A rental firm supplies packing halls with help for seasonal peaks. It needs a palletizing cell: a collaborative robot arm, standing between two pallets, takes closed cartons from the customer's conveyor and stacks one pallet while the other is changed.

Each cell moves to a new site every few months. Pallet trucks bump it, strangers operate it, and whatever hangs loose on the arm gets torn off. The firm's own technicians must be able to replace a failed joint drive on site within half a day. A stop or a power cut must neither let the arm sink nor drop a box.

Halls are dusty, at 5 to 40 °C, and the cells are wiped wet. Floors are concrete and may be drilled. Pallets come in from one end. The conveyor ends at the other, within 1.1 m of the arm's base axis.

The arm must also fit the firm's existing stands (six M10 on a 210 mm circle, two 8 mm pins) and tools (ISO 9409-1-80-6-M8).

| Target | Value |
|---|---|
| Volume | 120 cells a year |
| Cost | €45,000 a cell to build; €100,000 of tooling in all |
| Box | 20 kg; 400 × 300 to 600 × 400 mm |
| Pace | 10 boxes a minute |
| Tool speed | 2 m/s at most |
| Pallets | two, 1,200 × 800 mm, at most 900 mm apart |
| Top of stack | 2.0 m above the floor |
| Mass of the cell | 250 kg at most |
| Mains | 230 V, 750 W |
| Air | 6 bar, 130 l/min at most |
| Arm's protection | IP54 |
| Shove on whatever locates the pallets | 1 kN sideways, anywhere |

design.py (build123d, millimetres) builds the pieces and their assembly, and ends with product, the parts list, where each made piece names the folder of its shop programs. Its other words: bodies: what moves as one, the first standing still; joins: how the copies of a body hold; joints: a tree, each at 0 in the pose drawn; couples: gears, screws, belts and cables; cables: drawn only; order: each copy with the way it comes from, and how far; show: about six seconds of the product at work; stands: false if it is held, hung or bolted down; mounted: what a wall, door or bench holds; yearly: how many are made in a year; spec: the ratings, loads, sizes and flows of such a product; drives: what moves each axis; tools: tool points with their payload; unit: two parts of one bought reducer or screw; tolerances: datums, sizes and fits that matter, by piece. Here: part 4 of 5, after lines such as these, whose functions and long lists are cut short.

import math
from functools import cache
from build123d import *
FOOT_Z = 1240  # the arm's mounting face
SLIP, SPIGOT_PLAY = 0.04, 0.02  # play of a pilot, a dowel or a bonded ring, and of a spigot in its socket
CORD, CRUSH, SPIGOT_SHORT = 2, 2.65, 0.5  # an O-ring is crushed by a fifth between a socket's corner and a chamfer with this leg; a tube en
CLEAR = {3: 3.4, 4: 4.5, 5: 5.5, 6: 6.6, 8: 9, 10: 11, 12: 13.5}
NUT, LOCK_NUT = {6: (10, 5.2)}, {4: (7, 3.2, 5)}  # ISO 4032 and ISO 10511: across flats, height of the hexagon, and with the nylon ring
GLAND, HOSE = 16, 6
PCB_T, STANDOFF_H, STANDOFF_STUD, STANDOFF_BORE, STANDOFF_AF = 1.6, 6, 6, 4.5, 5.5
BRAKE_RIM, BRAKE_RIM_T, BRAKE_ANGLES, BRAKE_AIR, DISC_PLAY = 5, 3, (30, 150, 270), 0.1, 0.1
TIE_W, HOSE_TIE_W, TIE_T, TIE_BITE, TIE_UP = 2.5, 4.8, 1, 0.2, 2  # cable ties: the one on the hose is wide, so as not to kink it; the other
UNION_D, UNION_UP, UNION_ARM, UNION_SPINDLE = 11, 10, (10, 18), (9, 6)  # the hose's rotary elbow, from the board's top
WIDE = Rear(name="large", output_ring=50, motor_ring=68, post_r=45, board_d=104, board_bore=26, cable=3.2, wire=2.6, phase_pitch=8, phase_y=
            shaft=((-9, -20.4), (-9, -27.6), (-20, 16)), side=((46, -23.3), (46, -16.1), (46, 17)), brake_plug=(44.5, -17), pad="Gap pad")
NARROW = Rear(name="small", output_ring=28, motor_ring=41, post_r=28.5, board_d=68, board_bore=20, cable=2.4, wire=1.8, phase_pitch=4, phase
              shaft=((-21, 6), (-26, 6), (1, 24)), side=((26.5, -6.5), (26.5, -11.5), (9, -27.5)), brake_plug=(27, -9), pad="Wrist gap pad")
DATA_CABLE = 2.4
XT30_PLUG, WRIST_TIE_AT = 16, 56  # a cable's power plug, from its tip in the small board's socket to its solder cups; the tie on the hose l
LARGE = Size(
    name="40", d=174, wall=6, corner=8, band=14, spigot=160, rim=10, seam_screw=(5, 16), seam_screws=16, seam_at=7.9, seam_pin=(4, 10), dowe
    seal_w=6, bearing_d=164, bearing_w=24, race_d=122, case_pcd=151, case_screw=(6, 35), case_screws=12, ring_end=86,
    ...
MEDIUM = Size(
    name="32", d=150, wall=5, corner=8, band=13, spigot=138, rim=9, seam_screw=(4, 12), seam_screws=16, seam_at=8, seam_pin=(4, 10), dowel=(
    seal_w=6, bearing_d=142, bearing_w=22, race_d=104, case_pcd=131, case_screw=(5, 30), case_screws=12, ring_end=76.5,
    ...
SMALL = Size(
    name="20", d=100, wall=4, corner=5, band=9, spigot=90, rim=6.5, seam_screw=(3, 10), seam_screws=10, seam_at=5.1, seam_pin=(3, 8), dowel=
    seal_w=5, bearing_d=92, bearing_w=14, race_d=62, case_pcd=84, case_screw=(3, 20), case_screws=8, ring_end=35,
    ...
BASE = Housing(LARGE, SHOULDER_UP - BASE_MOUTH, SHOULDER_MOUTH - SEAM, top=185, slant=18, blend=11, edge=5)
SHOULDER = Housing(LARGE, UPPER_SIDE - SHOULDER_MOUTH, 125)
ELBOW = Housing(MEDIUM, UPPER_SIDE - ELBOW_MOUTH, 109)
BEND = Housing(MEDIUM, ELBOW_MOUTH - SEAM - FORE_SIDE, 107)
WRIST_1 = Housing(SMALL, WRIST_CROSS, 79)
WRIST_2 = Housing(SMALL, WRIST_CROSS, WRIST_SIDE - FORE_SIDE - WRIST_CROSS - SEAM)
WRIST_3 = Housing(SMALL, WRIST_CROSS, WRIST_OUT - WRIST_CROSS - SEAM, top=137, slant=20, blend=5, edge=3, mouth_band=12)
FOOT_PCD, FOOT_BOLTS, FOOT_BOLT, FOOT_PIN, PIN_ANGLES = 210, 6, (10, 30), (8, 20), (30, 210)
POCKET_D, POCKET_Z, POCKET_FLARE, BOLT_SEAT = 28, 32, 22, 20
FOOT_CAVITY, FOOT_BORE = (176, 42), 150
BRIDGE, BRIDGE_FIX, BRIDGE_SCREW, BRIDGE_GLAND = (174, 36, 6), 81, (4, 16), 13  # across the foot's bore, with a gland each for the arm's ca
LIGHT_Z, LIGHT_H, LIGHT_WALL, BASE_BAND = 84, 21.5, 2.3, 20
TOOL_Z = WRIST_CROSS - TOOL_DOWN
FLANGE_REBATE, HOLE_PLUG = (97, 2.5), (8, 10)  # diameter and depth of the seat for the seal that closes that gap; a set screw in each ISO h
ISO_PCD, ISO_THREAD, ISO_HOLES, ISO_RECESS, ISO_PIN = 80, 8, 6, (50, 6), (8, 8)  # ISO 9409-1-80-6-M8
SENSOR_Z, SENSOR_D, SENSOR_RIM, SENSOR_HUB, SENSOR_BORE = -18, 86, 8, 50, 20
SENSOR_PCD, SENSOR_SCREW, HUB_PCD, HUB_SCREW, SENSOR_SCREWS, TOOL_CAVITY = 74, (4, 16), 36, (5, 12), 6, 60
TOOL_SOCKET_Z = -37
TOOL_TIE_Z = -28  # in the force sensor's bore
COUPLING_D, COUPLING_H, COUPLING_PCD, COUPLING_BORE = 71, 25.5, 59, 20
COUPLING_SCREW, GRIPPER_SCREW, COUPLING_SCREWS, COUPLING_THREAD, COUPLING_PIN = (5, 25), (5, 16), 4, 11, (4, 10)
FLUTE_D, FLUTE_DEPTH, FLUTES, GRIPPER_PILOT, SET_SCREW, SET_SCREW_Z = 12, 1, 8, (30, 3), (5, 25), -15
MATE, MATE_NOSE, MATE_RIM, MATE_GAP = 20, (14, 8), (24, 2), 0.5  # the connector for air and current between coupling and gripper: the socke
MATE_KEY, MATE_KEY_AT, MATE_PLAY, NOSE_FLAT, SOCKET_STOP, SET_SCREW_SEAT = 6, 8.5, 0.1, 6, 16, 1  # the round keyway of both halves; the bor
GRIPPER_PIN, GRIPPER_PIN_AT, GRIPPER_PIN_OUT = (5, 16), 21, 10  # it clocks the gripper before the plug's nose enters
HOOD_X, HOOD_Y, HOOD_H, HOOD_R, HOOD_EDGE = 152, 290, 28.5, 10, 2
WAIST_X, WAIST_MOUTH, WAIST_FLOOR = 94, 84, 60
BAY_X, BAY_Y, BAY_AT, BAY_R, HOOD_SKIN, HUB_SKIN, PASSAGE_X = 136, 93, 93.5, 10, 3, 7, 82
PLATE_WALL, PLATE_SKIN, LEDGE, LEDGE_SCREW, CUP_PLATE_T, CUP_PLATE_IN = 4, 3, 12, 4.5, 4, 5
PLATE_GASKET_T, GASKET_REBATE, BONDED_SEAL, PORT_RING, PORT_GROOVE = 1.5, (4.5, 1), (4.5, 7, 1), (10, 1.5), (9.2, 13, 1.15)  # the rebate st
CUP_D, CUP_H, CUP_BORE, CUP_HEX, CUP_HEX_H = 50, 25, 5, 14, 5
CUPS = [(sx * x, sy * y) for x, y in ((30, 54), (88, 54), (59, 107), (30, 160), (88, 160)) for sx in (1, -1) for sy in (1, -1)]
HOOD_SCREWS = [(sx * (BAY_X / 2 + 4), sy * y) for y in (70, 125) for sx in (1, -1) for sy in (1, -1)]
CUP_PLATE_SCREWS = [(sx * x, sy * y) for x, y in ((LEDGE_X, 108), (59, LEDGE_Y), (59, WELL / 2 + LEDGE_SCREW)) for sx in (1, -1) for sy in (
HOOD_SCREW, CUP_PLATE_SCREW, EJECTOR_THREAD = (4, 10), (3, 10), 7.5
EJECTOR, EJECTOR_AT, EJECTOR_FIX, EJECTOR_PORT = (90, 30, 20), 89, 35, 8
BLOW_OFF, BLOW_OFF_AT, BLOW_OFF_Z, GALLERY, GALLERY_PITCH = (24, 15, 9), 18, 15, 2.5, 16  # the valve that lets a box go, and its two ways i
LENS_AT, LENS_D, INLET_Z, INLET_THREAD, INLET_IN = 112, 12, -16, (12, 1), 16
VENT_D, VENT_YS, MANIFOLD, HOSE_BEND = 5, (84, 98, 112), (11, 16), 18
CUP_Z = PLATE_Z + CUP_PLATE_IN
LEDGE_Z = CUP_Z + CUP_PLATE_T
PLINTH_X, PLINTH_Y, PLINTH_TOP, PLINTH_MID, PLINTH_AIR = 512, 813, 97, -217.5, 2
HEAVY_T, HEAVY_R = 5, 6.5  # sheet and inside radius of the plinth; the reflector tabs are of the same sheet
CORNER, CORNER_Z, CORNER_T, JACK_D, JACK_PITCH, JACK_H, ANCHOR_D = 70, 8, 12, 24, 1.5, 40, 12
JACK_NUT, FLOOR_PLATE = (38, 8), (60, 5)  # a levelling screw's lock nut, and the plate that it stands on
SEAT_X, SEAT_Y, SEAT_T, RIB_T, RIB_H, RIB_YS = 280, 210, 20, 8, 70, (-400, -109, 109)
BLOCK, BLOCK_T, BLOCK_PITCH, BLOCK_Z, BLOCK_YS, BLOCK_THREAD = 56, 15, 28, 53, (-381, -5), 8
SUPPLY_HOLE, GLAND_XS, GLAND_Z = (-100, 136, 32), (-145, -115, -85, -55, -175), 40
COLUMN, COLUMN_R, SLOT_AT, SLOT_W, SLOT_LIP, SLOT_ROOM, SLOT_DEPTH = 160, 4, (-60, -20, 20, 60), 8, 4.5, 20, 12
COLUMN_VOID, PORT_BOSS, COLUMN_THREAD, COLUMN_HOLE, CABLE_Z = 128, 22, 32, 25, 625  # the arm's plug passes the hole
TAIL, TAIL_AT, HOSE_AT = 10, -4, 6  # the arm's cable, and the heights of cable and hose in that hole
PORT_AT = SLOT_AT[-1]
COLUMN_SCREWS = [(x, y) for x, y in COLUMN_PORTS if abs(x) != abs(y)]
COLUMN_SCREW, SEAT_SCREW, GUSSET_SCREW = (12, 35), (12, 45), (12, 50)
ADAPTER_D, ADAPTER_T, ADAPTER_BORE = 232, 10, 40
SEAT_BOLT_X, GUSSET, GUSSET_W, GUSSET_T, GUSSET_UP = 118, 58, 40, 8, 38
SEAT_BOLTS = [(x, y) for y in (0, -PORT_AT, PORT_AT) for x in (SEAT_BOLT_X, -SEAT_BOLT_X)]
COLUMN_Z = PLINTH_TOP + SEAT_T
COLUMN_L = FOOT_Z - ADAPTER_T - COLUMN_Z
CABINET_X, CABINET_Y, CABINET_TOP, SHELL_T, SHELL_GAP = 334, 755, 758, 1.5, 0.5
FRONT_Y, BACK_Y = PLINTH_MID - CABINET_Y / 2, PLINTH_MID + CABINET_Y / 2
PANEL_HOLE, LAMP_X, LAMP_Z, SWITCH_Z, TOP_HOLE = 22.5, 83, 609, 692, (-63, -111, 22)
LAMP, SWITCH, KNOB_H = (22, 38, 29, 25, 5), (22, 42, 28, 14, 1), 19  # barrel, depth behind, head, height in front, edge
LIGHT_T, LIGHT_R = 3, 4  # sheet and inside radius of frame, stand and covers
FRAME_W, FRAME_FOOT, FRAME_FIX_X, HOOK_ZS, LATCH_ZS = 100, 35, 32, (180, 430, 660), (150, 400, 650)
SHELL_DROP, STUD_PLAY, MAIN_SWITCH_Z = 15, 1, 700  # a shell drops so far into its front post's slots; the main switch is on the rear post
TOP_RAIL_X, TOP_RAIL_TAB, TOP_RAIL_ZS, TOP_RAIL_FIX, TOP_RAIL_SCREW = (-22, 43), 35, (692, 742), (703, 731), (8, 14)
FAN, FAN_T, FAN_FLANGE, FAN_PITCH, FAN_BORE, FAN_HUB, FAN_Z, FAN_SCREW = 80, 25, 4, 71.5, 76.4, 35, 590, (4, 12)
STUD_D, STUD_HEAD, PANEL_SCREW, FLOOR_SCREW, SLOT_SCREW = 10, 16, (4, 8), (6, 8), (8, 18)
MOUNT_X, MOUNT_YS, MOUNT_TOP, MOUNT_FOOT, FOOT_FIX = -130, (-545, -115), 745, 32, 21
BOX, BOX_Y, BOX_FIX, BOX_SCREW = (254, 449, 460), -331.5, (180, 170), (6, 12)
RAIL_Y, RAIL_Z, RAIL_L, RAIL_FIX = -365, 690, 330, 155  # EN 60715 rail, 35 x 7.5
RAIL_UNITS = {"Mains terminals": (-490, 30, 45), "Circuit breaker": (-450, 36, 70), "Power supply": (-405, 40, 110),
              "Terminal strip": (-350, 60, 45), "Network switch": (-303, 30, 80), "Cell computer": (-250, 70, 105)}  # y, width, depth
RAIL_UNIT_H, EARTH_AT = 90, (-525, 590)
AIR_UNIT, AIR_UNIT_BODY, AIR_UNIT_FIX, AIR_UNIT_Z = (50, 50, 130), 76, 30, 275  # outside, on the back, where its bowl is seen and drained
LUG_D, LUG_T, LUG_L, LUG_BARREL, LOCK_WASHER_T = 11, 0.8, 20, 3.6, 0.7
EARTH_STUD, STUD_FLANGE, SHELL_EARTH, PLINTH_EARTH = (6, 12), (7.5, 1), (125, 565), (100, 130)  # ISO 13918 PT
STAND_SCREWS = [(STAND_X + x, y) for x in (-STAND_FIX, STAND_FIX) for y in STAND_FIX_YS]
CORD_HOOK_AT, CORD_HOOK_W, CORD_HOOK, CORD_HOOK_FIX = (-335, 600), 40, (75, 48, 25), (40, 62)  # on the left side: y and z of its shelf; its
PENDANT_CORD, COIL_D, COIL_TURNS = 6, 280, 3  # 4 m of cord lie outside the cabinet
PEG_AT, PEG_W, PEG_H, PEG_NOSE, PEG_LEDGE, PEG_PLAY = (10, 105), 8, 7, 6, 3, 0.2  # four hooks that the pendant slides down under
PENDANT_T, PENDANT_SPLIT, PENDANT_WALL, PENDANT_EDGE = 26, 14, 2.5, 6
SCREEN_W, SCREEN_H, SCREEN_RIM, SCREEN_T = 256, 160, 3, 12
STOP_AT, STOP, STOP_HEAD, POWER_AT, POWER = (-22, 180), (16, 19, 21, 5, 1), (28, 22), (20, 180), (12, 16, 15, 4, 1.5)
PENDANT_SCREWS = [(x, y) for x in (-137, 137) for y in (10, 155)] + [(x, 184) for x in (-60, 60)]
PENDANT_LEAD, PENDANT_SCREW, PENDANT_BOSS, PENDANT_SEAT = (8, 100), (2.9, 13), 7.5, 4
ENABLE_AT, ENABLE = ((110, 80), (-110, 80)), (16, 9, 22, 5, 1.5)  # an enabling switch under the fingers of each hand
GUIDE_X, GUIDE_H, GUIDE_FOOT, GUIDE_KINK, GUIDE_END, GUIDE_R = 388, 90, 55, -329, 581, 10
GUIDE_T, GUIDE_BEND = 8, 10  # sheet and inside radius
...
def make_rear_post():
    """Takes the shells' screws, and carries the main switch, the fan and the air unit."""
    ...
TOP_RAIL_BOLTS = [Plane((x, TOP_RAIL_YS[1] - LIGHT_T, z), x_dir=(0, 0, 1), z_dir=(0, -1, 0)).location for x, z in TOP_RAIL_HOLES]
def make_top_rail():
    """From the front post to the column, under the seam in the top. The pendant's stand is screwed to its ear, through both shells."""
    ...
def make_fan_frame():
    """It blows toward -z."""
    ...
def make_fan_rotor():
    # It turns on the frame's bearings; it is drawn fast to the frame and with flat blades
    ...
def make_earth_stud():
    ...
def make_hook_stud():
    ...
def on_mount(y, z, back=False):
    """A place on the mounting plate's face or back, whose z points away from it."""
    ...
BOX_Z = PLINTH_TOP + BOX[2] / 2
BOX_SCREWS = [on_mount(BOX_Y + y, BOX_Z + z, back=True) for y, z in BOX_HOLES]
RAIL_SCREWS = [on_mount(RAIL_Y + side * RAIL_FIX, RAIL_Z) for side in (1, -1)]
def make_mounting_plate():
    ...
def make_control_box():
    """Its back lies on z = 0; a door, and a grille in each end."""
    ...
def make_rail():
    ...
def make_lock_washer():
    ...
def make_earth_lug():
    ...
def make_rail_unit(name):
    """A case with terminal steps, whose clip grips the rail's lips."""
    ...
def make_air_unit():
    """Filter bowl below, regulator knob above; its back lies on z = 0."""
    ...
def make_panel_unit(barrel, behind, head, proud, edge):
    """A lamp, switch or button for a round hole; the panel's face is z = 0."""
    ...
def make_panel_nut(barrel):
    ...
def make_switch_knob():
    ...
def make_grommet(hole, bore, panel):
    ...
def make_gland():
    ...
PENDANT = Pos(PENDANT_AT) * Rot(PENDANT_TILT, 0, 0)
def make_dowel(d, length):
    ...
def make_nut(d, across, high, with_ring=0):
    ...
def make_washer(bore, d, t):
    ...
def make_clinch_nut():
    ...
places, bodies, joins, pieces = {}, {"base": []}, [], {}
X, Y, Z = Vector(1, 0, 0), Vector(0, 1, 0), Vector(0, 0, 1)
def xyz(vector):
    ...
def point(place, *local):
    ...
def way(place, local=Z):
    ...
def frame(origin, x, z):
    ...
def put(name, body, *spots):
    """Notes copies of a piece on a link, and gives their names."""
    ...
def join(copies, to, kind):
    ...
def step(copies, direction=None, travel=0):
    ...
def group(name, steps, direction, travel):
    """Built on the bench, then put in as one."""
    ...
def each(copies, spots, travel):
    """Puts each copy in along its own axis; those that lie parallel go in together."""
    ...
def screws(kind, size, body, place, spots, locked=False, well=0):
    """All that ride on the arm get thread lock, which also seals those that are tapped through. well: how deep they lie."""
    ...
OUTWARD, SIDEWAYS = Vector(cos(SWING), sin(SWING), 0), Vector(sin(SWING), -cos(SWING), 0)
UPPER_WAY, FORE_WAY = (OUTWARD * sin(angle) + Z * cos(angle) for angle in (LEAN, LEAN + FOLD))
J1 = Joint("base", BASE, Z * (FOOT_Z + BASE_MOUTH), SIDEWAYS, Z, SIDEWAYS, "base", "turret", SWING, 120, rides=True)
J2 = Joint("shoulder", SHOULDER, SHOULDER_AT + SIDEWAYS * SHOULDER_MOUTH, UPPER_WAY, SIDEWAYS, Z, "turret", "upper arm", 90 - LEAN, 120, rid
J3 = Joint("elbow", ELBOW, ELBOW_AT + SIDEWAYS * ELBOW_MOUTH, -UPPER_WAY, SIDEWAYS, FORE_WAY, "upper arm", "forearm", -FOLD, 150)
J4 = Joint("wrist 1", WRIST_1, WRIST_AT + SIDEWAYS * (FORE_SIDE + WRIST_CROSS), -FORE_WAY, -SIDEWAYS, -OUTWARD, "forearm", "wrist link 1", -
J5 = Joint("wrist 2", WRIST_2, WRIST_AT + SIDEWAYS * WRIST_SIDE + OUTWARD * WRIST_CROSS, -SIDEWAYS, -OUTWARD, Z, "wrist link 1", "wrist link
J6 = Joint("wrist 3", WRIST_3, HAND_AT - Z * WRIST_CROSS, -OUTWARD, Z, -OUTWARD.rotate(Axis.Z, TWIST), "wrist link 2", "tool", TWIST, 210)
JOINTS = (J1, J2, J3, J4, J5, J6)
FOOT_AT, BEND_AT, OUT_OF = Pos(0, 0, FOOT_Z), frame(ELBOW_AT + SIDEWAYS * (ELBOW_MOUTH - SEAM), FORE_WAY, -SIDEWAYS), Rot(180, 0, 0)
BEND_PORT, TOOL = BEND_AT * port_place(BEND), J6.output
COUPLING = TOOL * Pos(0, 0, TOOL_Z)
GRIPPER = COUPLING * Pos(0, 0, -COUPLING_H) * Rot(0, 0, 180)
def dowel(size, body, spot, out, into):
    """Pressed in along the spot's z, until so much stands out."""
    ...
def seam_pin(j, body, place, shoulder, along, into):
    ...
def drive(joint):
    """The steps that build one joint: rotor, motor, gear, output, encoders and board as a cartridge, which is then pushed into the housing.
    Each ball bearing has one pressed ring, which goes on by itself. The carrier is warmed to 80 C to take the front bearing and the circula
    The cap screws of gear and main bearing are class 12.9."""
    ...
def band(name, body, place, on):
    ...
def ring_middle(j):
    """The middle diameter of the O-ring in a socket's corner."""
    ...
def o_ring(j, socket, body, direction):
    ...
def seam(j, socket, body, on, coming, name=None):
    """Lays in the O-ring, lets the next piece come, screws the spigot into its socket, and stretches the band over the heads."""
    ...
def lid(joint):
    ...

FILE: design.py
def hose_way(joint):
    """From the rotary elbow in two arcs down beside the cartridge: where they start, meet and end, each with its heading."""
    j, h = joint.size, joint.housing
    start, end = Vector(j.rear.hose_drop, 0, j.z_board + PCB_T + UNION_UP), Vector(h.port - 2, 0, h.cross)
    chord = (end - start).normalized()
    return [(start, X), ((start + end) / 2, chord * 2 * chord.X - X), (end, X)]


def hose_tie(joint):
    """Where the bus is tied to the hose: between the two arcs, or in a wrist on the second, beyond the power plug; z runs along the hose."""
    _, (spot, heading), (end, _) = hose_way(joint)
    if joint.size.rear is NARROW:
        radius = (spot.X - end.X) / heading.Z
        dip = math.degrees(math.asin((end.X - WRIST_TIE_AT) / radius))
        spot, heading = Vector(WRIST_TIE_AT, 0, end.Z + radius * (1 - cos(dip))), Vector(cos(dip), 0, -sin(dip))
    return joint.place * frame(spot, heading.cross(Y), heading)


def cable_ties(joint):
    """The bus is tied on both sides of each board, so that no twist or pull reaches its plugs. The heavy wires end at the elbow's board."""
    j = joint.size
    on_elbow = put(f"Cable tie on elbow, {(WIDE if j.plain is LARGE else NARROW).name}", joint.case, joint.place * Pos(0, 0, j.z_board + PCB_T + TIE_UP))
    on_hose = put(f"Cable tie on hose, {j.rear.name}", joint.case, hose_tie(joint))
    return [{"put": join(on_elbow, joint.union, "tie") + on_hose, "in_place": "tied"}]


def pinned_tube(name, body, socket, first, last, length):
    place = socket * OUT_OF
    tube = put(name, body, place)
    return group(f"pinned {name.lower()}", step(tube) + seam_pin(first, body, place, 0, -1, tube) + seam_pin(last, body, place, length, 1, tube), way(place), 40)


def arm():
    foot, bend = put("Foot", "base", FOOT_AT), put("Elbow bend", "forearm", BEND_AT)
    upper, forearm = pinned_tube("Upper tube", "upper arm", J2.port, LARGE, MEDIUM, UPPER_L), pinned_tube("Forearm tube", "forearm", BEND_PORT, MEDIUM, SMALL, FORE_L)
    bridge_steps = step(put("Cable bridge", "base", FOOT_AT * Pos(0, 0, BRIDGE_Z))) + step(put("Cable gland", "base", *(FOOT_AT * spot for spot in at_height(BRIDGE_GLANDS, BRIDGE_Z, down=True))), -Z, 15)
    foot_steps = step(foot) + group("cable bridge", bridge_steps, -Z, 50) + screws("Cap", BRIDGE_SCREW, "base", FOOT_AT, at_height(BRIDGE_SCREWS, BRIDGE_Z, down=True), locked=True, well=BRIDGE_Z)
    return (group("foot", foot_steps, Z, 30) + screws("Cap", FOOT_BOLT, "base", FOOT_AT, at_height(circle_of(FOOT_PCD, FOOT_BOLTS), BOLT_SEAT))
            + [{"put": join(put("Light strip", "base", FOOT_AT * Pos(0, 0, LED_Z)), foot, "glue"), "in_place": "wound"}]
            + step(put("Light ring", "base", FOOT_AT * Pos(0, 0, LIGHT_Z)), Z, 60)
            + o_ring(LARGE, FOOT_AT * FOOT_SOCKET, "base", Z) + group("base joint", drive(J1), Z, 40)
            + screws("Countersunk", LARGE.seam_screw, "base", FOOT_AT, foot_screw_places(), locked=True) + band("Foot band", "base", FOOT_AT * FOOT_SOCKET, foot)
            + seam(LARGE, J1.port, "turret", J1.shell, group("shoulder joint", drive(J2), SIDEWAYS, 40), "Shoulder band")
            + seam(LARGE, J2.port, "upper arm", J2.shell, upper)
            + seam(MEDIUM, J3.port, "upper arm", J3.shell, group("elbow joint", drive(J3), UPPER_WAY, 40))
            + seam(MEDIUM, BEND_AT, "forearm", bend, step(bend, -SIDEWAYS, 40)) + seam(MEDIUM, BEND_PORT, "forearm", bend, forearm)
            + seam(SMALL, J4.port, "forearm", J4.shell, group("wrist 1 joint", drive(J4), FORE_WAY, 30))
            + seam(SMALL, J5.port, J5.case, J5.shell, group("wrist 2 joint", drive(J5), SIDEWAYS, 30))
            + seam(SMALL, J6.port, J6.case, J6.shell, group("wrist 3 joint", drive(J6), OUTWARD, 30)) + band("Tool band", J6.case, J6.place, J6.shell)
            + [move for joint in JOINTS for move in cable_ties(joint) + lid(joint)])


def gripper():
    """Built and tried for leaks on the bench, upside down. Four screws and one connector part it from the arm."""
    hood, plug = put("Gripper hood", "tool", GRIPPER), put("Gripper plug", "tool", GRIPPER)
    cups, plate_top = [GRIPPER * spot for spot in at_height(CUPS, CUP_Z)], GRIPPER * Pos(0, 0, -HOOD_H)
    ports = [plate_top * Pos(0, side * EJECTOR_AT) for side in (1, -1)]

    def sealed(points):
        """Screws whose heads lie in the vacuum."""
        spots = at_height(points, -PLATE_SKIN, down=True)
        return (step(put("Bonded seal", "tool", *(plate_top * spot for spot in spots)), -Z, 20)
                + screws("Button", HOOD_SCREW, "tool", plate_top, [spot * Pos(0, 0, BONDED_SEAL[2]) for spot in spots]))

    plate_steps = (step(put("Gripper plate", "tool", GRIPPER)) + step(put("Port O-ring", "tool", *(port * Pos(0, 0, PORT_GROOVE[2] / 2) for port in ports)), Z, 10)
                   + step(put("Ejector", "tool", *ports) + put("Blow-off valve", "tool", *ports), Z, 20) + sealed(EJECTOR_SCREWS))
    return (step(hood) + dowel(GRIPPER_PIN, "tool", GRIPPER * Pos(0, GRIPPER_PIN_AT), GRIPPER_PIN_OUT, hood)
            + step(join(plug, hood, "glue"), Z, 20) + step(join(put("Air manifold", "tool", GRIPPER), plug, "press"), -Z, 35)
            + step(put("Air inlet", "tool", GRIPPER * INLET), way(GRIPPER * INLET), 2 * INLET_IN)
            + step(join(put("Status lamp", "tool", *(GRIPPER * Pos(spot) for spot in LENSES)), hood, "press"), Z, 15)
            + group("gripper plate", plate_steps, -Z, 40) + sealed(HOOD_SCREWS)
            + step(put("Plate gasket", "tool", *(GRIPPER * spot for spot in at_height(CHAMBERS, LEDGE_Z))), -Z, 20) + step(put("Cup plate", "tool", GRIPPER * Pos(0, 0, CUP_Z)), -Z, 20)
            + screws("Button", CUP_PLATE_SCREW, "tool", GRIPPER, at_height(CUP_PLATE_SCREWS, CUP_Z, down=True))
            + step(put("Cup fitting", "tool", *cups), -Z, 15) + step(put("Suction cup", "tool", *cups), -Z, 15))


def hand():
    flange = put("Tool flange", "tool", TOOL)
    coupling_steps = (step(put("Coupling", "tool", COUPLING)) + step(put("Gripper socket", "tool", COUPLING), -Z, 35)
                      + screws("Set", SET_SCREW, "tool", COUPLING, [SET_SCREW_AT * Pos(0, 0, SET_SCREW[1] - SET_SCREW_SEAT - (COUPLING_D - COUPLING_BORE + SLIP) / 2)]))
    return ([{"put": put(f"Cable tie on hose, {NARROW.name}", "tool", TOOL * Pos(0, 0, TOOL_TIE_Z)), "in_place": "tied"}]
            + step(put("Force sensor", "tool", TOOL), -Z, 50) + screws("Cap", SENSOR_SCREW, "tool", TOOL, at_height(circle_of(SENSOR_PCD, SENSOR_SCREWS, 30), SENSOR_Z - SENSOR_RIM, down=True))
            + step(put("Tool socket", "tool", TOOL * TOOL_SOCKET), way(TOOL * TOOL_SOCKET), 15)
            + group("tool flange", step(flange) + band("Flange seal", "tool", TOOL, flange), -Z, 30)
            + screws("Cap", HUB_SCREW, "tool", TOOL, at_height(circle_of(HUB_PCD, SENSOR_SCREWS), HUB_SCREW_Z, down=True))
            + screws("Set", HOLE_PLUG, "tool", TOOL, at_height(circle_of(ISO_PCD, ISO_HOLES, 30), TOOL_Z, down=True))
            + dowel(COUPLING_PIN, "tool", COUPLING * at_height(COUPLING_DOWEL, 0, down=True)[0], COUPLING_PIN[1] / 2, flange)
            + group("coupling", coupling_steps, -Z, 20) + screws("Cap", COUPLING_SCREW, "tool", COUPLING, at_height(circle_of(COUPLING_PCD, COUPLING_SCREWS, 45), -COUPLING_GRIP, down=True))
            + group("gripper", gripper(), -Z, 30) + screws("Cap", GRIPPER_SCREW, "tool", GRIPPER, at_height(GRIPPER_SCREWS, -HUB_SKIN, down=True), well=CUP_H - CUP_Z))


HERE, FEET = Location(), [Pos(x, y, 0) for x, y in CORNERS]
EARTHS = {"plinth": Pos(*PLINTH_EARTH, PLINTH_TOP) * Rot(0, 0, -90), **{side: frame((side * SHELL_EARTH[0], FRONT_Y + SHELL_T, SHELL_EARTH[1]), -X, Y) for side in (1, -1)}}


def grommet(name, spot, travel=10):
    return step(put(name, "base", spot), way(spot), travel)


def earth_lug(spot):
    stack = (("Lock washer", 0), ("Earth lug", LOCK_WASHER_T), ("Nut M6", LOCK_WASHER_T + LUG_T))
    return [move for name, z in stack for move in step(put(name, "base", spot * Pos(0, 0, z)), way(spot), 15)]


def earth_stud(spot, on):
    """Welded on by capacitor discharge."""
    stud = put("Earth stud", "base", spot)
    return step(join(stud, on, "weld"), way(spot), 10) + earth_lug(spot * Pos(0, 0, STUD_FLANGE[1]))


def pedestal():
    """The plinth is welded with TIG, upside down."""
    plinth, ribs = put("Plinth", "base", HERE), put("Plinth rib", "base", *(Pos(0, y, PLINTH_UNDER) for y in RIB_YS))
    seat = put("Column seat", "base", Pos(0, 0, PLINTH_UNDER))
    flips = [Pos(0, 0, CORNER_Z + CORNER_T / 2) * turn * Pos(0, 0, -CORNER_T / 2) for turn in (HERE, Rot(180, 0, 0), Rot(0, 180, 0), Rot(0, 0, 180))]
    blocks = [Pos(side * PLINTH_X / 2, y, BLOCK_Z) * Rot(0, side * 90, 0) for side in (1, -1) for y in BLOCK_YS]
    for rib in ribs[1:]:
        join(seat, [rib], "weld")
    sides = [Rot(0, 0, turn) * Pos(COLUMN / 2, y, COLUMN_Z) for turn in (0, 180) for y in (PORT_AT, -PORT_AT)]
    uprights, adapter = [spot * Pos(0, 0, GUSSET_UP) * Rot(0, 90, 0) for spot in sides], put("Arm adapter", "base", FOOT_AT)
    column, inlet, jacks = put("Column", "base", Pos(0, 0, COLUMN_Z)), Pos(0, 0, COLUMN_Z) * COLUMN_INLET, []
    for k, foot in enumerate(FEET):
        jack = step(put("Levelling screw", "base", foot * Pos(0, 0, FLOOR_PLATE[1]))) + step(put("Levelling nut", "base", foot * Pos(0, 0, CORNER_Z + CORNER_T)), -Z, JACK_H)
        jacks += group(f"jack {k + 1}", jack, Z, 100)
    column_steps = (step(column) + step(put("Slot nut", "base", *(spot * Pos(0, 0, -SLOT_LIP) for spot in uprights)), -Z, GUSSET)
                    + step(put("Slot nut", "base", *(spot * Pos(0, 0, -LIGHT_T - SLOT_LIP) for spot in TOP_RAIL_BOLTS)), Z, COLUMN_L / 2)
                    + step(join(put("Split bush", "base", inlet), column, "press"), way(inlet), 25)
                    + step(put("Column foot", "base", Pos(0, 0, PLINTH_TOP)), -Z, 20) + screws("Cap", COLUMN_SCREW, "base", HERE, at_height(COLUMN_SCREWS, PLINTH_TOP + COLUMN_SEAT, down=True)))
    adapter_steps = step(adapter) + [move for spot in at_height(foot_pins(), 0) for move in dowel(FOOT_PIN, "base", FOOT_AT * spot, FOOT_PIN[1] - ADAPTER_T, adapter)]
    return (step(plinth) + step(seat, -Z, 100) + step(join(ribs, plinth, "weld"), -Z, 100)
            + step(join(put("Corner plate", "base", *(foot * flip for foot, flip in zip(FEET, flips))), plinth, "weld"), -Z, 30)
            + each(join(put("Guide block", "base", *blocks), plinth, "weld"), blocks, 20)
            + jacks + step(put("Floor plate", "base", *FEET), -Z, 20) + step(put("Long anchor", "base", *(foot * Pos(0, 0, FLOOR_PLATE[1] + JACK_H) for foot in FEET)), Z, 100)
            + step(put("Cable gland", "base", *GLANDS), Y, 15) + grommet("Supply grommet", Pos(*SUPPLY_HOLE[:2], PLINTH_TOP)) + earth_stud(EARTHS["plinth"], plinth)
            + group("column", column_steps, Z, 30) + screws("Cap", SEAT_SCREW, "base", HERE, at_height(SEAT_BOLTS[:2], COLUMN_Z))
            + step(put("Gusset", "base", *sides), Z, 30) + screws("Cap", GUSSET_SCREW, "base", HERE, at_height(SEAT_BOLTS[2:], COLUMN_Z + GUSSET_T))
            + screws("Cap", SLOT_SCREW, "base", HERE, [spot * Pos(0, 0, GUSSET_T) for spot in uprights])
            + group("adapter", adapter_steps, Z, 40) + screws("Countersunk", COLUMN_SCREW, "base", FOOT_AT, at_height(COLUMN_SCREWS, 0)))


def panel_unit(names, sizes, spot, panel):
    """Goes in from the front, and its nut goes on from behind."""
    return (step([copy for name in names for copy in put(name, "base", spot)], way(spot), sizes[1] + 5)
            + step(put(f"Panel nut M{sizes[0]}", "base", spot * Pos(0, 0, -panel)), -way(spot), sizes[1] + 5))


def shell(name, side):
    sheet = put(name, "base", HERE)
    studs = put("Hook stud", "base", *(on_front(side * FRAME_FIX_X, z) * Pos(0, 0, -SHELL_T) * OUT_OF for z in HOOK_ZS))
    steps = step(sheet) + step(join(studs, sheet, "weld"), Y, 10) + earth_stud(EARTHS[side], sheet)
    if side > 0:
        steps += panel_unit(["Start selector", "Start selector knob"], SWITCH, on_front(LAMP_X, SWITCH_Z), SHELL_T)
    else:
        steps += step(join(put("Clinch nut", "base", *(spot * Pos(0, 0, -SHELL_T) * OUT_OF for spot in CORD_HOOK_HOLES)), sheet, "press"), X, 10)
        steps += step(put("Cord hook", "base", HERE), -X, 20) + screws("Button", PANEL_SCREW, "base", HERE, [spot * Pos(0, 0, LIGHT_T) for spot in CORD_HOOK_HOLES])
        steps += grommet("Blind grommet", Pos(*TOP_HOLE[:2], CABINET_TOP))
    steps += panel_unit(["Pallet lamp"], LAMP, on_front(side * LAMP_X, LAMP_Z), SHELL_T)
    hung = [{"group": name.lower(), "steps": steps}, {"put": [f"@{name.lower()}"], "path": [xyz(Z * SHELL_DROP), xyz(X * side * CABINET_X)]}]
    return hung + screws("Button", PANEL_SCREW, "base", HERE, [on_back(side * FRAME_FIX_X, z) for z in LATCH_ZS])


FAN_AT, AIR_UNIT_AT = FRAMES[1] * on_post(0, FAN_Z) * Pos(0, 0, -LIGHT_T) * OUT_OF, FRAMES[1] * on_post(0, AIR_UNIT_Z)
MAIN_SWITCH_AT = FRAMES[1] * on_post(0, MAIN_SWITCH_Z)


def rear_post():
    nuts = [FAN_AT * spot for spot in at_height(FAN_HOLES, FAN_FLANGE)]
    steps = step(put("Rear post", "base", FRAMES[1])) + step(put("Fan frame", "base", FAN_AT) + put("Fan rotor", "base", FAN_AT), -Y, 10)
    for nut in nuts:
        steps += step(put("Lock nut M4", "base", nut), (nut.position - (FAN_AT * Pos(0, 0, FAN_FLANGE)).position).normalized(), 20)
    steps += screws("Countersunk", FAN_SCREW, "base", FRAMES[1], FAN_SCREWS) + step(put("Air unit", "base", AIR_UNIT_AT), Y, 20)
    steps += panel_unit(["Main switch", "Main switch knob"], SWITCH, MAIN_SWITCH_AT, LIGHT_T)
    return group("rear post", steps + screws("Button", PANEL_SCREW, "base", FRAMES[1], [spot * Pos(0, 0, -LIGHT_T) * OUT_OF for spot in AIR_UNIT_HOLES]), Z, 30)

def cabinet():
    rail = put("Mounting rail", "base", on_mount(RAIL_Y, RAIL_Z))
    steps = (rear_post() + step(put("Front post", "base", FRAMES[0]) + put("Mounting plate", "base", HERE), Z, 30)
             + screws("Button", FLOOR_SCREW, "base", HERE, at_height(FLOOR_SCREWS, PLINTH_TOP + LIGHT_T))
             + step(put("Control box", "base", on_mount(BOX_Y, BOX_Z)), X, 400) + screws("Button", BOX_SCREW, "base", HERE, BOX_SCREWS)
             + step(rail, X, 20) + screws("Button", PANEL_SCREW, "base", HERE, [spot * Pos(0, 0, 1) for spot in RAIL_SCREWS])
             + screws("Button", EARTH_STUD, "base", HERE, [on_mount(*EARTH_AT, back=True)]) + earth_lug(on_mount(*EARTH_AT)))
    for name, (y, _, _) in RAIL_UNITS.items():
        steps += step(join(put(name, "base", on_mount(y, RAIL_Z)), rail, "snap"), X, 20)
    return (steps + step(put("Top rail", "base", HERE), X, 180) + screws("Button", TOP_RAIL_SCREW, "base", HERE, TOP_RAIL_BOLTS) + screws("Countersunk", PANEL_SCREW, "base", FRAMES[0], TOP_RAIL_SCREWS)
            + shell("Left shell", -1) + shell("Right shell", 1))


def pendant():
    stand, back, face = put("Left stand half", "base", HERE) + put("Right stand half", "base", HERE), put("Pendant back", "base", PENDANT), way(PENDANT)
    back_steps = step(back) + [move for spot in at_height(ENABLE_AT, -PENDANT_T, down=True) for move in panel_unit(["Enabling switch"], ENABLE, PENDANT * spot, PENDANT_WALL)]
    steps = (step(put("Pendant front", "base", PENDANT)) + panel_unit(["Stop button", "Stop button head"], STOP, PENDANT * Pos(STOP_AT), PENDANT_WALL)
             + panel_unit(["Power button"], POWER, PENDANT * Pos(POWER_AT), PENDANT_WALL) + step(put("Touch screen", "base", PENDANT), -face, 30)
             + group("pendant back", back_steps, -face, 30) + step(join(put("Cord grip", "base", PENDANT * Pos(*PENDANT_LEAD, -PENDANT_T) * OUT_OF), back, "snap"), -face, 15)
             + screws("Tapping", PENDANT_SCREW, "base", PENDANT, at_height(PENDANT_SCREWS, -PENDANT_SPLIT - PENDANT_SEAT, down=True)))
    joins.extend([*back, half, "rests"] for half in stand)
    hung = [{"group": "pendant", "steps": steps}, {"put": ["@pendant"], "path": [xyz(way(PENDANT, Y) * PEG_NOSE), xyz(face * 30)]}]
    return step(stand, Z, 20) + screws("Button", PANEL_SCREW, "base", HERE, at_height(STAND_SCREWS, CABINET_TOP + LIGHT_T)) + hung


def beside(side, x, y, turn=0):
    """A place on the floor by the right (1) or left (-1) pallet."""
    return Pos(side * x, y, 0) * Rot(0, 0, side * turn)


def light_path(side):
    return Pos(side * GUIDE_X, GUIDE_END - SIGHT_AT, 0) * Rot(0, 0, 90 - side * 45)


def guide(hand_name, side):
    """Welded with TIG."""
    rail, stop = put(f"{hand_name} side guide", "base", beside(side, GUIDE_X, GUIDE_KINK, 90)), put(f"{hand_name} end stop", "base", beside(side, GUIDE_X, GUIDE_END))
    kink = beside(side, GUIDE_X - GUIDE_T, GUIDE_KINK, 90 - FLARE_ANGLE) * Pos(0, -GUIDE_T)
    flare = put(f"{hand_name} lead-in", "base", kink)
    cover, path = put(f"{hand_name} sensor cover", "base", beside(side, GUIDE_X, GUIDE_END - SIGHT_AT, 45)), light_path(side)
    tab, eye = put("Reflector tab", "base", path * Pos(TAB_OUT, 0, GUIDE_T)), path * Pos(-EYE_BACK, 0, GUIDE_H - LIGHT_T)
    steps = (step(rail) + step(join(stop, rail, "weld"), X * side, 20) + step(join(flare, rail, "weld"), -Y, 20) + step(join(cover, rail, "weld"), Z, 100) + step(join(tab, stop, "weld"), Z, 20)
             + step(join(put("Reflector", "base", path * Pos(TAB_OUT - HEAVY_T / 2, 0, SIGHT_Z) * Rot(0, -90, 0)), tab, "glue"), Z, 70)
             + step(put("Light barrier", "base", eye), -way(path, X), COVER_BACK) + screws("Button", FLOOR_SCREW, "base", eye, [Pos(0, 0, LIGHT_T)]))
    anchors = [(side * (GUIDE_X - ANCHOR_IN), y) for y in GUIDE_ANCHORS] + [(side * (GUIDE_X + x), GUIDE_END + ANCHOR_IN) for x in STOP_ANCHORS]
    anchors.append(point(kink, -side * FLARE_ANCHOR, ANCHOR_IN, 0)[:2])
    return group(f"{hand_name.lower()} guide", steps, X * side, 100) + step(put("Short anchor", "base", *at_height(anchors, GUIDE_T)), Z, 120)


order = pedestal() + cabinet() + arm() + hand() + pendant() + guide("Right", 1) + guide("Left", -1)


# ================================================================ cables
cables = []


def cable(d, finish, *through):
    cables.append({"d": d, "finish": finish, "through": list(through)})


def pair(d, apart, *through):
    """A red and a black lead, side by side."""
    for side, colour in ((1, "red"), (-1, "black")):
        cable(d, f"{colour} plastic", *([body, xyz(Vector(at) + apart * (side * 0.55 * d)), heading] for body, at, heading in through))


def via(body, place, at, heading):
    return [body, point(place, *at), xyz(way(place, Vector(heading).normalized()))]


def backward(run):
    return [[body, at, [-value for value in heading]] for body, at, heading in run[::-1]]


def in_base(*run):
    return [via("base", HERE, at, heading) for at, heading in run]


# The bus is three wires, which lie round the hose: colour, angle behind the motor, and angle at the output.
# They are threaded with one end bare: plus and minus are then soldered into their plug's cups and sleeved, and the data lead's crimped contacts click into their housing.
# Between the ties at the two ends of a shaft they have 8 mm of slack; a full turn takes 4.
BUS = (("red", 180, 90), ("black", 215, 270), ("grey", 90, 0))
HOSE_WAY, POWER_WIRES = None, (0, 1)


def line_d(rear, k):
    """The size of the bus's wire k, or of the hose."""
    return HOSE if k is HOSE_WAY else (rear.cable, rear.cable, DATA_CABLE)[k]


def line_r(rear, k):
    """How far it lies from the axis of a shaft or tube."""
    return 0 if k is HOSE_WAY else (HOSE + line_d(rear, k)) / 2 + 0.4


def offset_at_output(rear, k):
    return (0, 0) if k is HOSE_WAY else (line_r(rear, k) * cos(BUS[k][2]), line_r(rear, k) * sin(BUS[k][2]))


def offset_at_elbow(rear, k):
    return circle_of(UNION_D + line_d(rear, k), 1, BUS[k][1])[0]


def up_the_shaft(joint, k, rear):
    """From the output flange to the drive board. The hose ends in its rotary elbow; a wire winds round the hose, is tied to the elbow, and arches over to its socket."""
    j, at, top = joint.size, joint.place, joint.size.z_board + PCB_T
    run = [via(joint.driven, joint.output, (*offset_at_output(rear, k), j.z_plate + 2), Z)]
    if k is HOSE_WAY:
        return run + [via(joint.driven, joint.output, (0, 0, top - UNION_SPINDLE[1]), Z)]
    _, end, start = BUS[k]
    start += way(at, X).get_signed_angle(way(joint.output, X), joint.axis)
    twist, r, (low, high) = (end - start + 180) % 360 - 180, line_r(rear, k), (j.z_plate + 2, j.z_ring - 3)
    for share in (1 / 3, 2 / 3):
        angle, slope = start + share * twist, 1.2 * r * math.radians(twist) / (high - low)
        run.append(via(joint.driven if share < 0.5 else joint.case, at, (r * cos(angle), r * sin(angle), low + share * (high - low)), (-slope * sin(angle), slope * cos(angle), 1)))
    foot = Vector(*offset_at_elbow(rear, k), top + TIE_UP)
    socket = Vector(*j.rear.shaft[k], top + j.rear.plug_up)
    span, bend = Vector(socket.X - foot.X, socket.Y - foot.Y), 3.3 * line_d(rear, k)
    arch = [(foot + span / 2 + Z * (TIE_W / 2 + min(span.length / 2, bend)), span), (socket, -Z)]
    if j.rear is NARROW and k in POWER_WIRES:  # low under the lid, and in a half turn into the back of the plug
        crest, cup = foot + Z * (TIE_W / 2 + bend) - Y * bend, socket - Y * XT30_PLUG
        across = Vector(cup.X - crest.X, 0, cup.Z - crest.Z)
        arch = [(crest, -Y), ((crest + cup) / 2 - Y * (across.length + abs(cup.Y - crest.Y)) / 2, across), (cup, Y), (socket, Y)]
    return run + [via(joint.case, at, tuple(spot), heading) for spot, heading in ((Vector(r * cos(end), r * sin(end), high), Z), (foot, Z), *arch)]


def out_of_port(joint, k, rear):
    """From the rotary elbow or the board's edge, through the tie and onto the side socket's axis."""
    j, top, (start, middle, end), (z, y) = joint.size, joint.size.z_board + PCB_T, hose_way(joint), offset_at_output(rear, k)
    first = [((UNION_ARM[1], 0, top + UNION_UP), X), start] if k is HOSE_WAY else [((*j.rear.side[k], top + j.rear.plug_up), X)]
    if j.rear is NARROW:  # the hose goes on to its second arc; the wires run straight to the end of the power plug
        first.append(middle if k is HOSE_WAY else ((j.rear.side[0][0] + XT30_PLUG, j.rear.side[k][1], top + j.rear.plug_up), X))
    return ([via(joint.case, joint.place, tuple(spot), heading) for spot, heading in first]
            + [via(joint.case, hose_tie(joint), (z, y, 0), Z), via(joint.case, joint.place, tuple(end[0] + Vector(0, -y, z)), X)])


def round_the_bend(k):
    (x, y), r = offset_at_output(NARROW, k), MEDIUM.r / 1.5
    return [via("forearm", BEND_AT, (x, -y, BEND.cross - r), Z), via("forearm", BEND_AT, (r, -y, BEND.cross - x), X)]


def wire_joint(joint):
    """Three phases, the brake's pair and the two read heads' leads."""
    j, rear, at, body, r = joint.size, joint.size.rear, joint.place, joint.case, lead_radius(joint.size)
    for (x, y), k, colour in zip(phase_pads(rear), (-1, 0, 1), ("red", "yellow", "blue")):
        lead = (r, 1.3 + k * (rear.wire + 0.4))
        cable(rear.wire, f"{colour} plastic", via(body, at, (*lead, j.z_coil), Z), via(body, at, (*lead, j.z_head - 3), Z), via(body, at, (x, y, j.z_board), (x - lead[0], y - lead[1], 12)))
    (x, y), low = rear.brake_plug, j.z_back - BRAKE_RIM_T - 4
    pair(1, way(at, Y), *(via(body, at, spot, heading) for spot, heading in (
        ((j.brake[0] / 2 - 0.2, -3.6, low), X), ((r - 3.2, -3.6, low), X), ((r + 0.3, -3.6, low + 3.5), Z), ((r + 0.3, -3.6, j.z_head + 0.5), Z), ((x + 2.5, y, j.z_board - 1.5), (-1, -1, 0)))))
    for turn in (0, 180):
        head, rim = at * Rot(0, 0, turn), head_plug(rear)[1] + 2.5
        cable(1.5, "grey plastic", via(body, head, (-9, rim - 2, j.z_head + PCB_T), Y), via(body, head, (-4.5, rim + 4.5, j.z_board - 3.7), (9, 0, 4)), via(body, head, (0, rim, j.z_board - 1.5), -Y))


def air_unit_port(side):
    return via("base", AIR_UNIT_AT, (side * AIR_UNIT[1] / 2, 0, AIR_UNIT[0] / 2), X * side)


def from_gland(k):
    """Through a gland and the plinth's top, up the cabinet's back corner and forward past the column."""
    x, (hole_x, hole_y), top = GLAND_XS[k], circle_of(SUPPLY_HOLE[2] / 2, len(GLAND_XS), 135)[k], PLINTH_TOP + BOX[2]
    rise = (SUPPLY_HOLE[0] + hole_x, SUPPLY_HOLE[1] + hole_y)
    return [((x, PLINTH_BACK + 25, GLAND_Z), -Y), ((x, PLINTH_BACK - 8, GLAND_Z), -Y), ((*rise, PLINTH_UNDER), Z), ((*rise, top - 40), Z), ((rise[0], 60, top + 12 + 10 * k), -Y), ((rise[0], -110, top + 12 + 10 * k), -Y)]


def up_the_column(x, z):
    return [((0, -COLUMN / 2 - 5, CABLE_Z + z), Y), ((0, -COLUMN_VOID / 2 + 10, CABLE_Z + z), Y), ((x, 0, CABLE_Z + z + 65), Z), ((x, 0, FOOT_Z - 30), Z), ((x, 0, FOOT_Z + FOOT_CAVITY[1] + 8), Z)]


def wire_arm():
    tail = (BRIDGE_GLAND, 0, FOOT_Z + FOOT_CAVITY[1] + 8)  # where the jacket of the arm's cable ends, over its gland
    supply = [air_unit_port(1), *in_base(((GLAND_XS[1], PLINTH_BACK + 70, AIR_UNIT_Z / 2), -Z), *from_gland(1), ((-50, -150, CABLE_Z - 20), (1, 0, 0.5)), *up_the_column(-BRIDGE_GLAND, HOSE_AT))]
    for joint in JOINTS:
        wire_joint(joint)
    for k in (HOSE_WAY, *range(len(BUS))):
        air = k is HOSE_WAY
        finish = f"{'blue' if air else BUS[k][0]} plastic"
        to_tool = ([via("tool", COUPLING, (0, 0, MATE_Z + MATE), -Z)] if air else
                   [via("tool", TOOL, (*circle_of(2 * r, 1, BUS[k][2])[0], z), -Z) for r, z in ((SENSOR_BORE / 2 - 2, SENSOR_Z + 3), (line_r(NARROW, k), TOOL_TIE_Z), (SENSOR_BORE / 2 - 1, TOOL_TIE_Z - 14))])
        for rear, run in ((WIDE, (supply if air else in_base((tail, Z))) + up_the_shaft(J1, k, WIDE)),
                          (WIDE, out_of_port(J1, k, WIDE) + up_the_shaft(J2, k, WIDE)),
                          (WIDE, out_of_port(J2, k, WIDE) + backward(out_of_port(J3, k, WIDE))),
                          (NARROW, backward(up_the_shaft(J3, k, NARROW)) + round_the_bend(k) + backward(out_of_port(J4, k, NARROW))),
                          (NARROW, backward(up_the_shaft(J4, k, NARROW)) + backward(out_of_port(J5, k, NARROW))),
                          (NARROW, backward(up_the_shaft(J5, k, NARROW)) + backward(out_of_port(J6, k, NARROW))),
                          (NARROW, backward(up_the_shaft(J6, k, NARROW)) + to_tool)):
            cable(line_d(rear, k), finish, *run)
    top = PLINTH_TOP + BOX[2]
    cable(TAIL, "black rubber", *in_base(((0, -160, top), Z), ((0, -160, CABLE_Z - 44), Z), ((0, -120, CABLE_Z + TAIL_AT), Y), *up_the_column(BRIDGE_GLAND, TAIL_AT)))
    led = FOOT_AT * LED_LEAD
    pair(1.4, way(led, Y), via("base", led, (0, 0, -1), -Z), via("base", led, (0, 0, -12), -Z), *in_base((tail, -Z)))


def wire_gripper():
    def run(*points):
        return [via("tool", GRIPPER, at, heading) for at, heading in points]

    cable(3, "grey plastic", via("tool", TOOL, (-SENSOR_HUB / 2, 0, TOOL_SOCKET_Z), -X), via("tool", TOOL, (9 - SMALL.r, 0, TOOL_SOCKET_Z), -X))
    cable(3, "grey plastic", via("tool", TOOL, (1 - SENSOR_BORE / 2, 0, SENSOR_Z - 20), -Z), via("tool", COUPLING, (2.5 - SOCKET_STOP / 2, 0, MATE_Z + MATE), -Z))
    under, bend, end, blow_off = -HUB_SKIN - MATE_RIM[1], HOSE_BEND, EJECTOR[0] / 2, EJECTOR[2] + 1.5 - HOOD_H
    for side in (1, -1):
        out, near = Y * side, EJECTOR_AT - 2 * bend
        cable(HOSE, "blue plastic", *run(*(((x, side * y, INLET_Z), heading) for x, y, heading in (
            (0, MANIFOLD[1], out), (0, near - bend, out), (bend, near, X), (end + 1, near, X), (end + 1 + bend, near + bend, out), (end + 1, EJECTOR_AT, -X), (end, EJECTOR_AT, -X)))))
        to_ejector = [((-20, side * 14, INLET_Z - 4), (-1, side, 0)), ((-28, side * 45, INLET_Z - 4), out), ((-28, side * (EJECTOR_AT - EJECTOR[1] / 2), INLET_Z), out)]
        pair(1.4, way(GRIPPER, Y), *run(((-7, side * 4.5, under), -Z), *to_ejector))  # to the feed's valve
        cable(1.2, "grey plastic", *run(((-6, side * 6.5, under), -Z), *((tuple(Vector(at) + X * 3), heading) for at, heading in to_ejector)))  # from the vacuum switch
        pair(1.2, way(GRIPPER, X), *run(((-4, side * 7.5, under), -Z), ((-11, side * 18, INLET_Z - 2), out), ((-8, side * 50, INLET_Z + 4), (0.5, side, 0.3)),
                                        ((BLOW_OFF_AT, side * (EJECTOR_AT - EJECTOR[1] / 2), blow_off), out), ((BLOW_OFF_AT, side * (EJECTOR_AT - BLOW_OFF[1] / 2), blow_off), out)))
        pair(1.2, Z, *run(((-9.5, side * 1.5, under), -Z), ((-32, side * 3, INLET_Z - 7), -X), ((-37, side * 45, INLET_Z - 4), out), ((-56, side * 72, INLET_Z), out), ((-52, side * 108, INLET_Z), (1, side, 0)),
                          ((-12, side * LENS_AT, INLET_Z), X), ((0, side * LENS_AT, -8), Z)))
    cable(HOSE, "blue plastic", *run(*(((x, 0, INLET_Z), X) for x in (MANIFOLD[1], WAIST_X / 2 - INLET_IN))))


def pendant_cord():
    """From the pendant over the cabinet's left edge, in loose turns over its hook, and along the plinth to a gland and the control box."""
    lead, (y, z), r, side = PENDANT * Pos(*PENDANT_LEAD), CORD_HOOK_AT, PENDANT_CORD / 2, -CABINET_X / 2
    middle, lying = z + r + 2 - COIL_D / 2, CABINET_TOP + r + 1
    coil = [((side - 10 - (PENDANT_CORD + 1) * angle / 360, y + COIL_D / 2 * sin(angle), middle + COIL_D / 2 * cos(angle)), (0, cos(angle), -sin(angle))) for angle in range(0, 360 * COIL_TURNS + 91, 90)]
    return [via("base", lead, (0, 0, -SCREEN_T), -Z), via("base", lead, (0, 0, -PENDANT_T - 10), -Z),
            *in_base(((-70, -395, lying + 25), (-1, 1, -2)), ((-120, -385, lying), -X), ((side + 10, -385, lying + 2), -X), ((side - 15, -385, lying - 25), -Z), *coil,
                     ((side - 20, -110, PLINTH_TOP + r + 1), Y), ((side - 12, PLINTH_BACK - 5, PLINTH_TOP + r + 1), Y), ((GLAND_XS[-1], PLINTH_BACK + 60, (PLINTH_TOP + GLAND_Z) / 2), -Z),
                     *from_gland(len(GLAND_XS) - 1), ((-110, -165, PLINTH_TOP + BOX[2]), -Z))]


def wire_cabinet():
    top, under, unit = PLINTH_TOP + BOX[2], RAIL_Z - RAIL_UNIT_H / 2, {name: sizes[0] for name, sizes in RAIL_UNITS.items()}

    def terminal(name, x=25, along=0):
        return ((MOUNT_X + x, unit[name] + along, under), Z)

    def leaving(name, x=25, along=0):
        return (terminal(name, x, along)[0], -Z)

    def earth(x, along, lug, *between):
        cable(3, "green plastic", *in_base(leaving("Mains terminals", x, along), *between), via("base", lug, (0, LUG_L, LOCK_WASHER_T + LUG_BARREL / 2 + 0.2), -Y))

    def slack(x, z, turn):
        """A loop over the control box, from a shell's front; it lets the shell be stood beside the plinth with its leads on."""
        return [((x, -250, z), Y), ((x + turn * 25, -225, z), X * turn), ((x + turn * 50, -250, z), -Y)]

    def outward(run):
        return [(at, -heading) for at, heading in run[::-1]]

    strip, behind = unit["Terminal strip"], BACK_Y - SHELL_T - SWITCH[1]
    cable(8, "black rubber", *in_base(((GLAND_XS[0], PLINTH_BACK + 160, 4), -Y), *from_gland(0)[:4], ((-100, 130, MAIN_SWITCH_Z - 55), Z), ((-50, behind + 6, MAIN_SWITCH_Z - 4), X),
                                      ((-SWITCH[0] / 2 + 2, behind + 6, MAIN_SWITCH_Z - 4), X)))
    cable(8, "black rubber", *in_base(((-SWITCH[0] / 2 + 2, behind + 16, MAIN_SWITCH_Z + 4), -X), ((-95, 60, MAIN_SWITCH_Z), -Y), ((-95, -100, under + 10), (0, -2, -1)),
                                      ((-75, -260, top + 12), -Y), ((-75, -440, top + 12), -Y), terminal("Mains terminals", 26, 9)))
    cable(5, "black rubber", *in_base(leaving("Mains terminals", 26, -2), ((MOUNT_X + 34, -476, under - 18), (1, 2, 0)), terminal("Circuit breaker", 42, -10)))
    cable(6, "black rubber", *in_base(leaving("Circuit breaker"), ((MOUNT_X + 25, unit["Circuit breaker"], top), -Z)))
    cable(4, "black rubber", *in_base(leaving("Circuit breaker", 15, 10), terminal("Power supply", 15, -10)))
    earth(8, -10, on_mount(*EARTH_AT))
    cable(3, "green plastic", *in_base(leaving("Mains terminals", 8, 8), ((MOUNT_X + 8, unit["Mains terminals"] + 8, top), -Z)))
    earth(16, -10, EARTHS[-1] * Pos(0, 0, STUD_FLANGE[1]), ((-60, -460, top + 45), (1, 1, 0)), *outward(slack(-60, top + 40, 1)), ((-115, -545, top + 55), -Y))
    earth(24, -10, EARTHS[1] * Pos(0, 0, STUD_FLANGE[1]), ((0, -480, top + 30), X), *outward(slack(130, top + 30, -1)), ((SHELL_EARTH[0], -545, top + 55), -Y))
    earth(16, 0, EARTHS["plinth"] * Pos(0, 0, STUD_FLANGE[1]), ((0, -495, top + 20), X), ((110, -380, top + 15), Y), ((110, -60, top + 5), Y), ((140, 130, 160), -Z))
    cable(4, "red plastic", *in_base(leaving("Power supply", 8, 10), terminal("Terminal strip", 8, -24)))
    for name, along in (("Network switch", 24), ("Cell computer", 16)):
        cable(3, "red plastic", *in_base(leaving("Terminal strip", 12, along), ((MOUNT_X + 12, (strip + along + unit[name]) / 2, under - 58 + 1.8 * along), Y), terminal(name, 12)))
    cable(5, "grey plastic", *in_base(leaving("Network switch", 45, 6), ((MOUNT_X + 45, -274, under - 25), Y), terminal("Cell computer", 45)))
    for name, x in (("Network switch", 30), ("Terminal strip", 27)):
        cable(5, "grey plastic", *in_base(leaving(name, x, -8), ((MOUNT_X + x, unit[name] - 8, top), -Z)))
    pair(1.4, Y, via("base", FAN_AT, (FAN / 2 - 0.2, 0, FAN_T / 2), X), *in_base(((-90, 80, FAN_Z + 25), -Y), ((-90, -300, FAN_Z + 25), -Y), terminal("Terminal strip", 18, 8)))
    pair(2, Z, *in_base(((LAMP_X, FRONT_Y + SWITCH[1], SWITCH_Z), Y), *slack(105, top + 60, -1), ((-40, -400, top + 55), -X), terminal("Terminal strip", 20, -26)))
    cable(PENDANT_CORD, "grey plastic", *pendant_cord())
    for (x, y), sizes, aside in ((STOP_AT, STOP, -2), (STOP_AT, STOP, 2), (POWER_AT, POWER, 0)):
        pair(1.5, X, via("base", PENDANT, (x + aside, y - sizes[0] / 2 + 0.4, -15), -Y), via("base", PENDANT, (x + aside, SCREEN_H - 20, -SCREEN_T), (0, -2, 1)))
    for x, y in ENABLE_AT:
        for aside in (-2, 2):
            inward = math.copysign(1, -x)
            pair(1.2, way(PENDANT, Y), via("base", PENDANT, (x + inward * (ENABLE[0] / 2 - 0.4), y + aside, ENABLE[1] - PENDANT_T - 1), X * inward), via("base", PENDANT, (x + 30 * inward, y + aside, -SCREEN_T), (2 * inward, 0, 1)))
    for side, k in ((1, 3), (-1, 2)):
        pair(2, X, *in_base(((side * LAMP_X, FRONT_Y + LAMP[1], LAMP_Z), Y), *slack(side * 60 + 35, LAMP_Z - 10, -1), ((-85, -330, LAMP_Z - 5), (-1, -2, 0)), terminal("Terminal strip", 27, 3 * side - 18)))
        eye, floor = light_path(side) * Pos(-EYE_BACK - EYE[0] / 2, 0, SIGHT_Z), 2.5
        cable(5, "grey plastic", via("base", eye, (0, 0, 0), -X), via("base", eye, (-75, 0, floor - SIGHT_Z), -X),
              *in_base(((side * 270, 290, floor), -Y), ((side * 215, PLINTH_BACK + 25, floor), -X * side), ((side * 45 + GLAND_XS[k], PLINTH_BACK + 65, GLAND_Z / 2), -X * side), *from_gland(k),
                       ((-70, -260, top + 12 + 10 * k), -Y), terminal("Terminal strip", 27, 7 * k)))


wire_arm()
wire_gripper()
wire_cabinet()

if __name__ == "__main__":
    assembly = Compound(children=[
        *[place * make_housing(BASE) for place in places["Base housing"]],  # Base housing
        *[place * make_housing(SHOULDER) for place in places["Shoulder housing"]],  # Shoulder housing
        *[place * make_housing(ELBOW) for place in places["Elbow housing"]],  # Elbow housing
        *[place * make_housing(WRIST_1) for place in places["Wrist 1 housing"]],  # Wrist 1 housing
        *[place * make_housing(WRIST_2) for place in places["Wrist 2 housing"]],  # Wrist 2 housing
        *[place * make_housing(WRIST_3) for place in places["Wrist 3 housing"]],  # Wrist 3 housing
        *[place * make_plinth() for place in places["Plinth"]],  # Plinth
        *[place * make_plinth_rib() for place in places["Plinth rib"]],  # Plinth rib
        *[place * make_column_seat() for place in places["Column seat"]],  # Column seat
        *[place * make_arm_adapter() for place in places["Arm adapter"]],  # Arm adapter
        *[place * make_column() for place in places["Column"]],  # Column
        *[place * make_slot_nut() for place in places["Slot nut"]],  # Slot nut
        *[place * make_split_bush() for place in places["Split bush"]],  # Split bush
        *[place * make_column_foot() for place in places["Column foot"]],  # Column foot
        *[place * make_dowel(*FOOT_PIN) for place in places["Dowel 8x20"]],  # Dowel 8x20
        *[place * make_corner_plate() for place in places["Corner plate"]],  # Corner plate
        *[place * make_guide_block() for place in places["Guide block"]],  # Guide block
        *[place * make_levelling_screw() for place in places["Levelling screw"]],  # Levelling screw
        *[place * make_jack_nut() for place in places["Levelling nut"]],  # Levelling nut
        *[place * make_washer(CLEAR[ANCHOR_D], *FLOOR_PLATE) for place in places["Floor plate"]],  # Floor plate
        *[place * make_anchor(FLOOR_PLATE[1] + JACK_H) for place in places["Long anchor"]],  # Long anchor
        *[place * make_gland() for place in places["Cable gland"]],  # Cable gland
        *[place * make_grommet(SUPPLY_HOLE[2], 26, HEAVY_T) for place in places["Supply grommet"]],  # Supply grommet
        *[place * make_earth_stud() for place in places["Earth stud"]],  # Earth stud
        *[place * make_lock_washer() for place in places["Lock washer"]],  # Lock washer
        *[place * make_earth_lug() for place in places["Earth lug"]],  # Earth lug

        *[place * make_nut(6, *NUT[6]) for place in places["Nut M6"]],  # Nut M6
        *[place * make_gusset() for place in places["Gusset"]],  # Gusset
        *[place * make_rail() for place in places["Mounting rail"]],  # Mounting rail
        *[place * make_rear_post() for place in places["Rear post"]],  # Rear post
        *[place * make_fan_frame() for place in places["Fan frame"]],  # Fan frame
        *[place * make_fan_rotor() for place in places["Fan rotor"]],  # Fan rotor
        *[place * make_nut(4, *LOCK_NUT[4]) for place in places["Lock nut M4"]],  # Lock nut M4
        *[place * make_front_post() for place in places["Front post"]],  # Front post
        *[place * make_mounting_plate() for place in places["Mounting plate"]],  # Mounting plate
        *[place * make_control_box() for place in places["Control box"]],  # Control box
        *[place * make_rail_unit("Mains terminals") for place in places["Mains terminals"]],  # Mains terminals
        *[place * make_rail_unit("Circuit breaker") for place in places["Circuit breaker"]],  # Circuit breaker
        *[place * make_rail_unit("Power supply") for place in places["Power supply"]],  # Power supply
        *[place * make_rail_unit("Terminal strip") for place in places["Terminal strip"]],  # Terminal strip
        *[place * make_rail_unit("Network switch") for place in places["Network switch"]],  # Network switch
        *[place * make_rail_unit("Cell computer") for place in places["Cell computer"]],  # Cell computer
        *[place * make_air_unit() for place in places["Air unit"]],  # Air unit
        *[place * make_top_rail() for place in places["Top rail"]],  # Top rail
        *[place * make_left_shell() for place in places["Left shell"]],  # Left shell
        *[place * make_hook_stud() for place in places["Hook stud"]],  # Hook stud
        *[place * make_clinch_nut() for place in places["Clinch nut"]],  # Clinch nut
        *[place * make_grommet(TOP_HOLE[2], 0, SHELL_T) for place in places["Blind grommet"]],  # Blind grommet
        *[place * make_cord_hook() for place in places["Cord hook"]],  # Cord hook
        *[place * make_panel_unit(*LAMP) for place in places["Pallet lamp"]],  # Pallet lamp
        *[place * make_panel_nut(22) for place in places["Panel nut M22"]],  # Panel nut M22
        *[place * make_right_shell() for place in places["Right shell"]],  # Right shell
        *[place * make_panel_unit(*SWITCH) for place in places["Main switch"]],  # Main switch
        *[place * make_switch_knob() for place in places["Main switch knob"]],  # Main switch knob
        *[place * make_panel_unit(*SWITCH) for place in places["Start selector"]],  # Start selector
        *[place * make_switch_knob() for place in places["Start selector knob"]],  # Start selector knob
        *[place * make_foot() for place in places["Foot"]],  # Foot
        *[place * make_cable_bridge() for place in places["Cable bridge"]],  # Cable bridge
        *[place * make_upper_tube() for place in places["Upper tube"]],  # Upper tube
        *[place * make_forearm_tube() for place in places["Forearm tube"]],  # Forearm tube
        *[place * make_elbow_bend() for place in places["Elbow bend"]],  # Elbow bend
        *[place * make_led_strip() for place in places["Light strip"]],  # Light strip
        *[place * make_light_ring() for place in places["Light ring"]],  # Light ring
        *[place * make_o_ring(ring_middle(LARGE), CORD) for place in places["Seam O-ring 40"]],  # Seam O-ring 40
        *[place * make_rotor_shaft(LARGE) for place in places["Rotor shaft 40"]],  # Rotor shaft 40
        *[place * make_stator_carrier(LARGE) for place in places["Stator carrier 40"]],  # Stator carrier 40
        *[place * make_end_cap(LARGE) for place in places["End cap 40"]],  # End cap 40
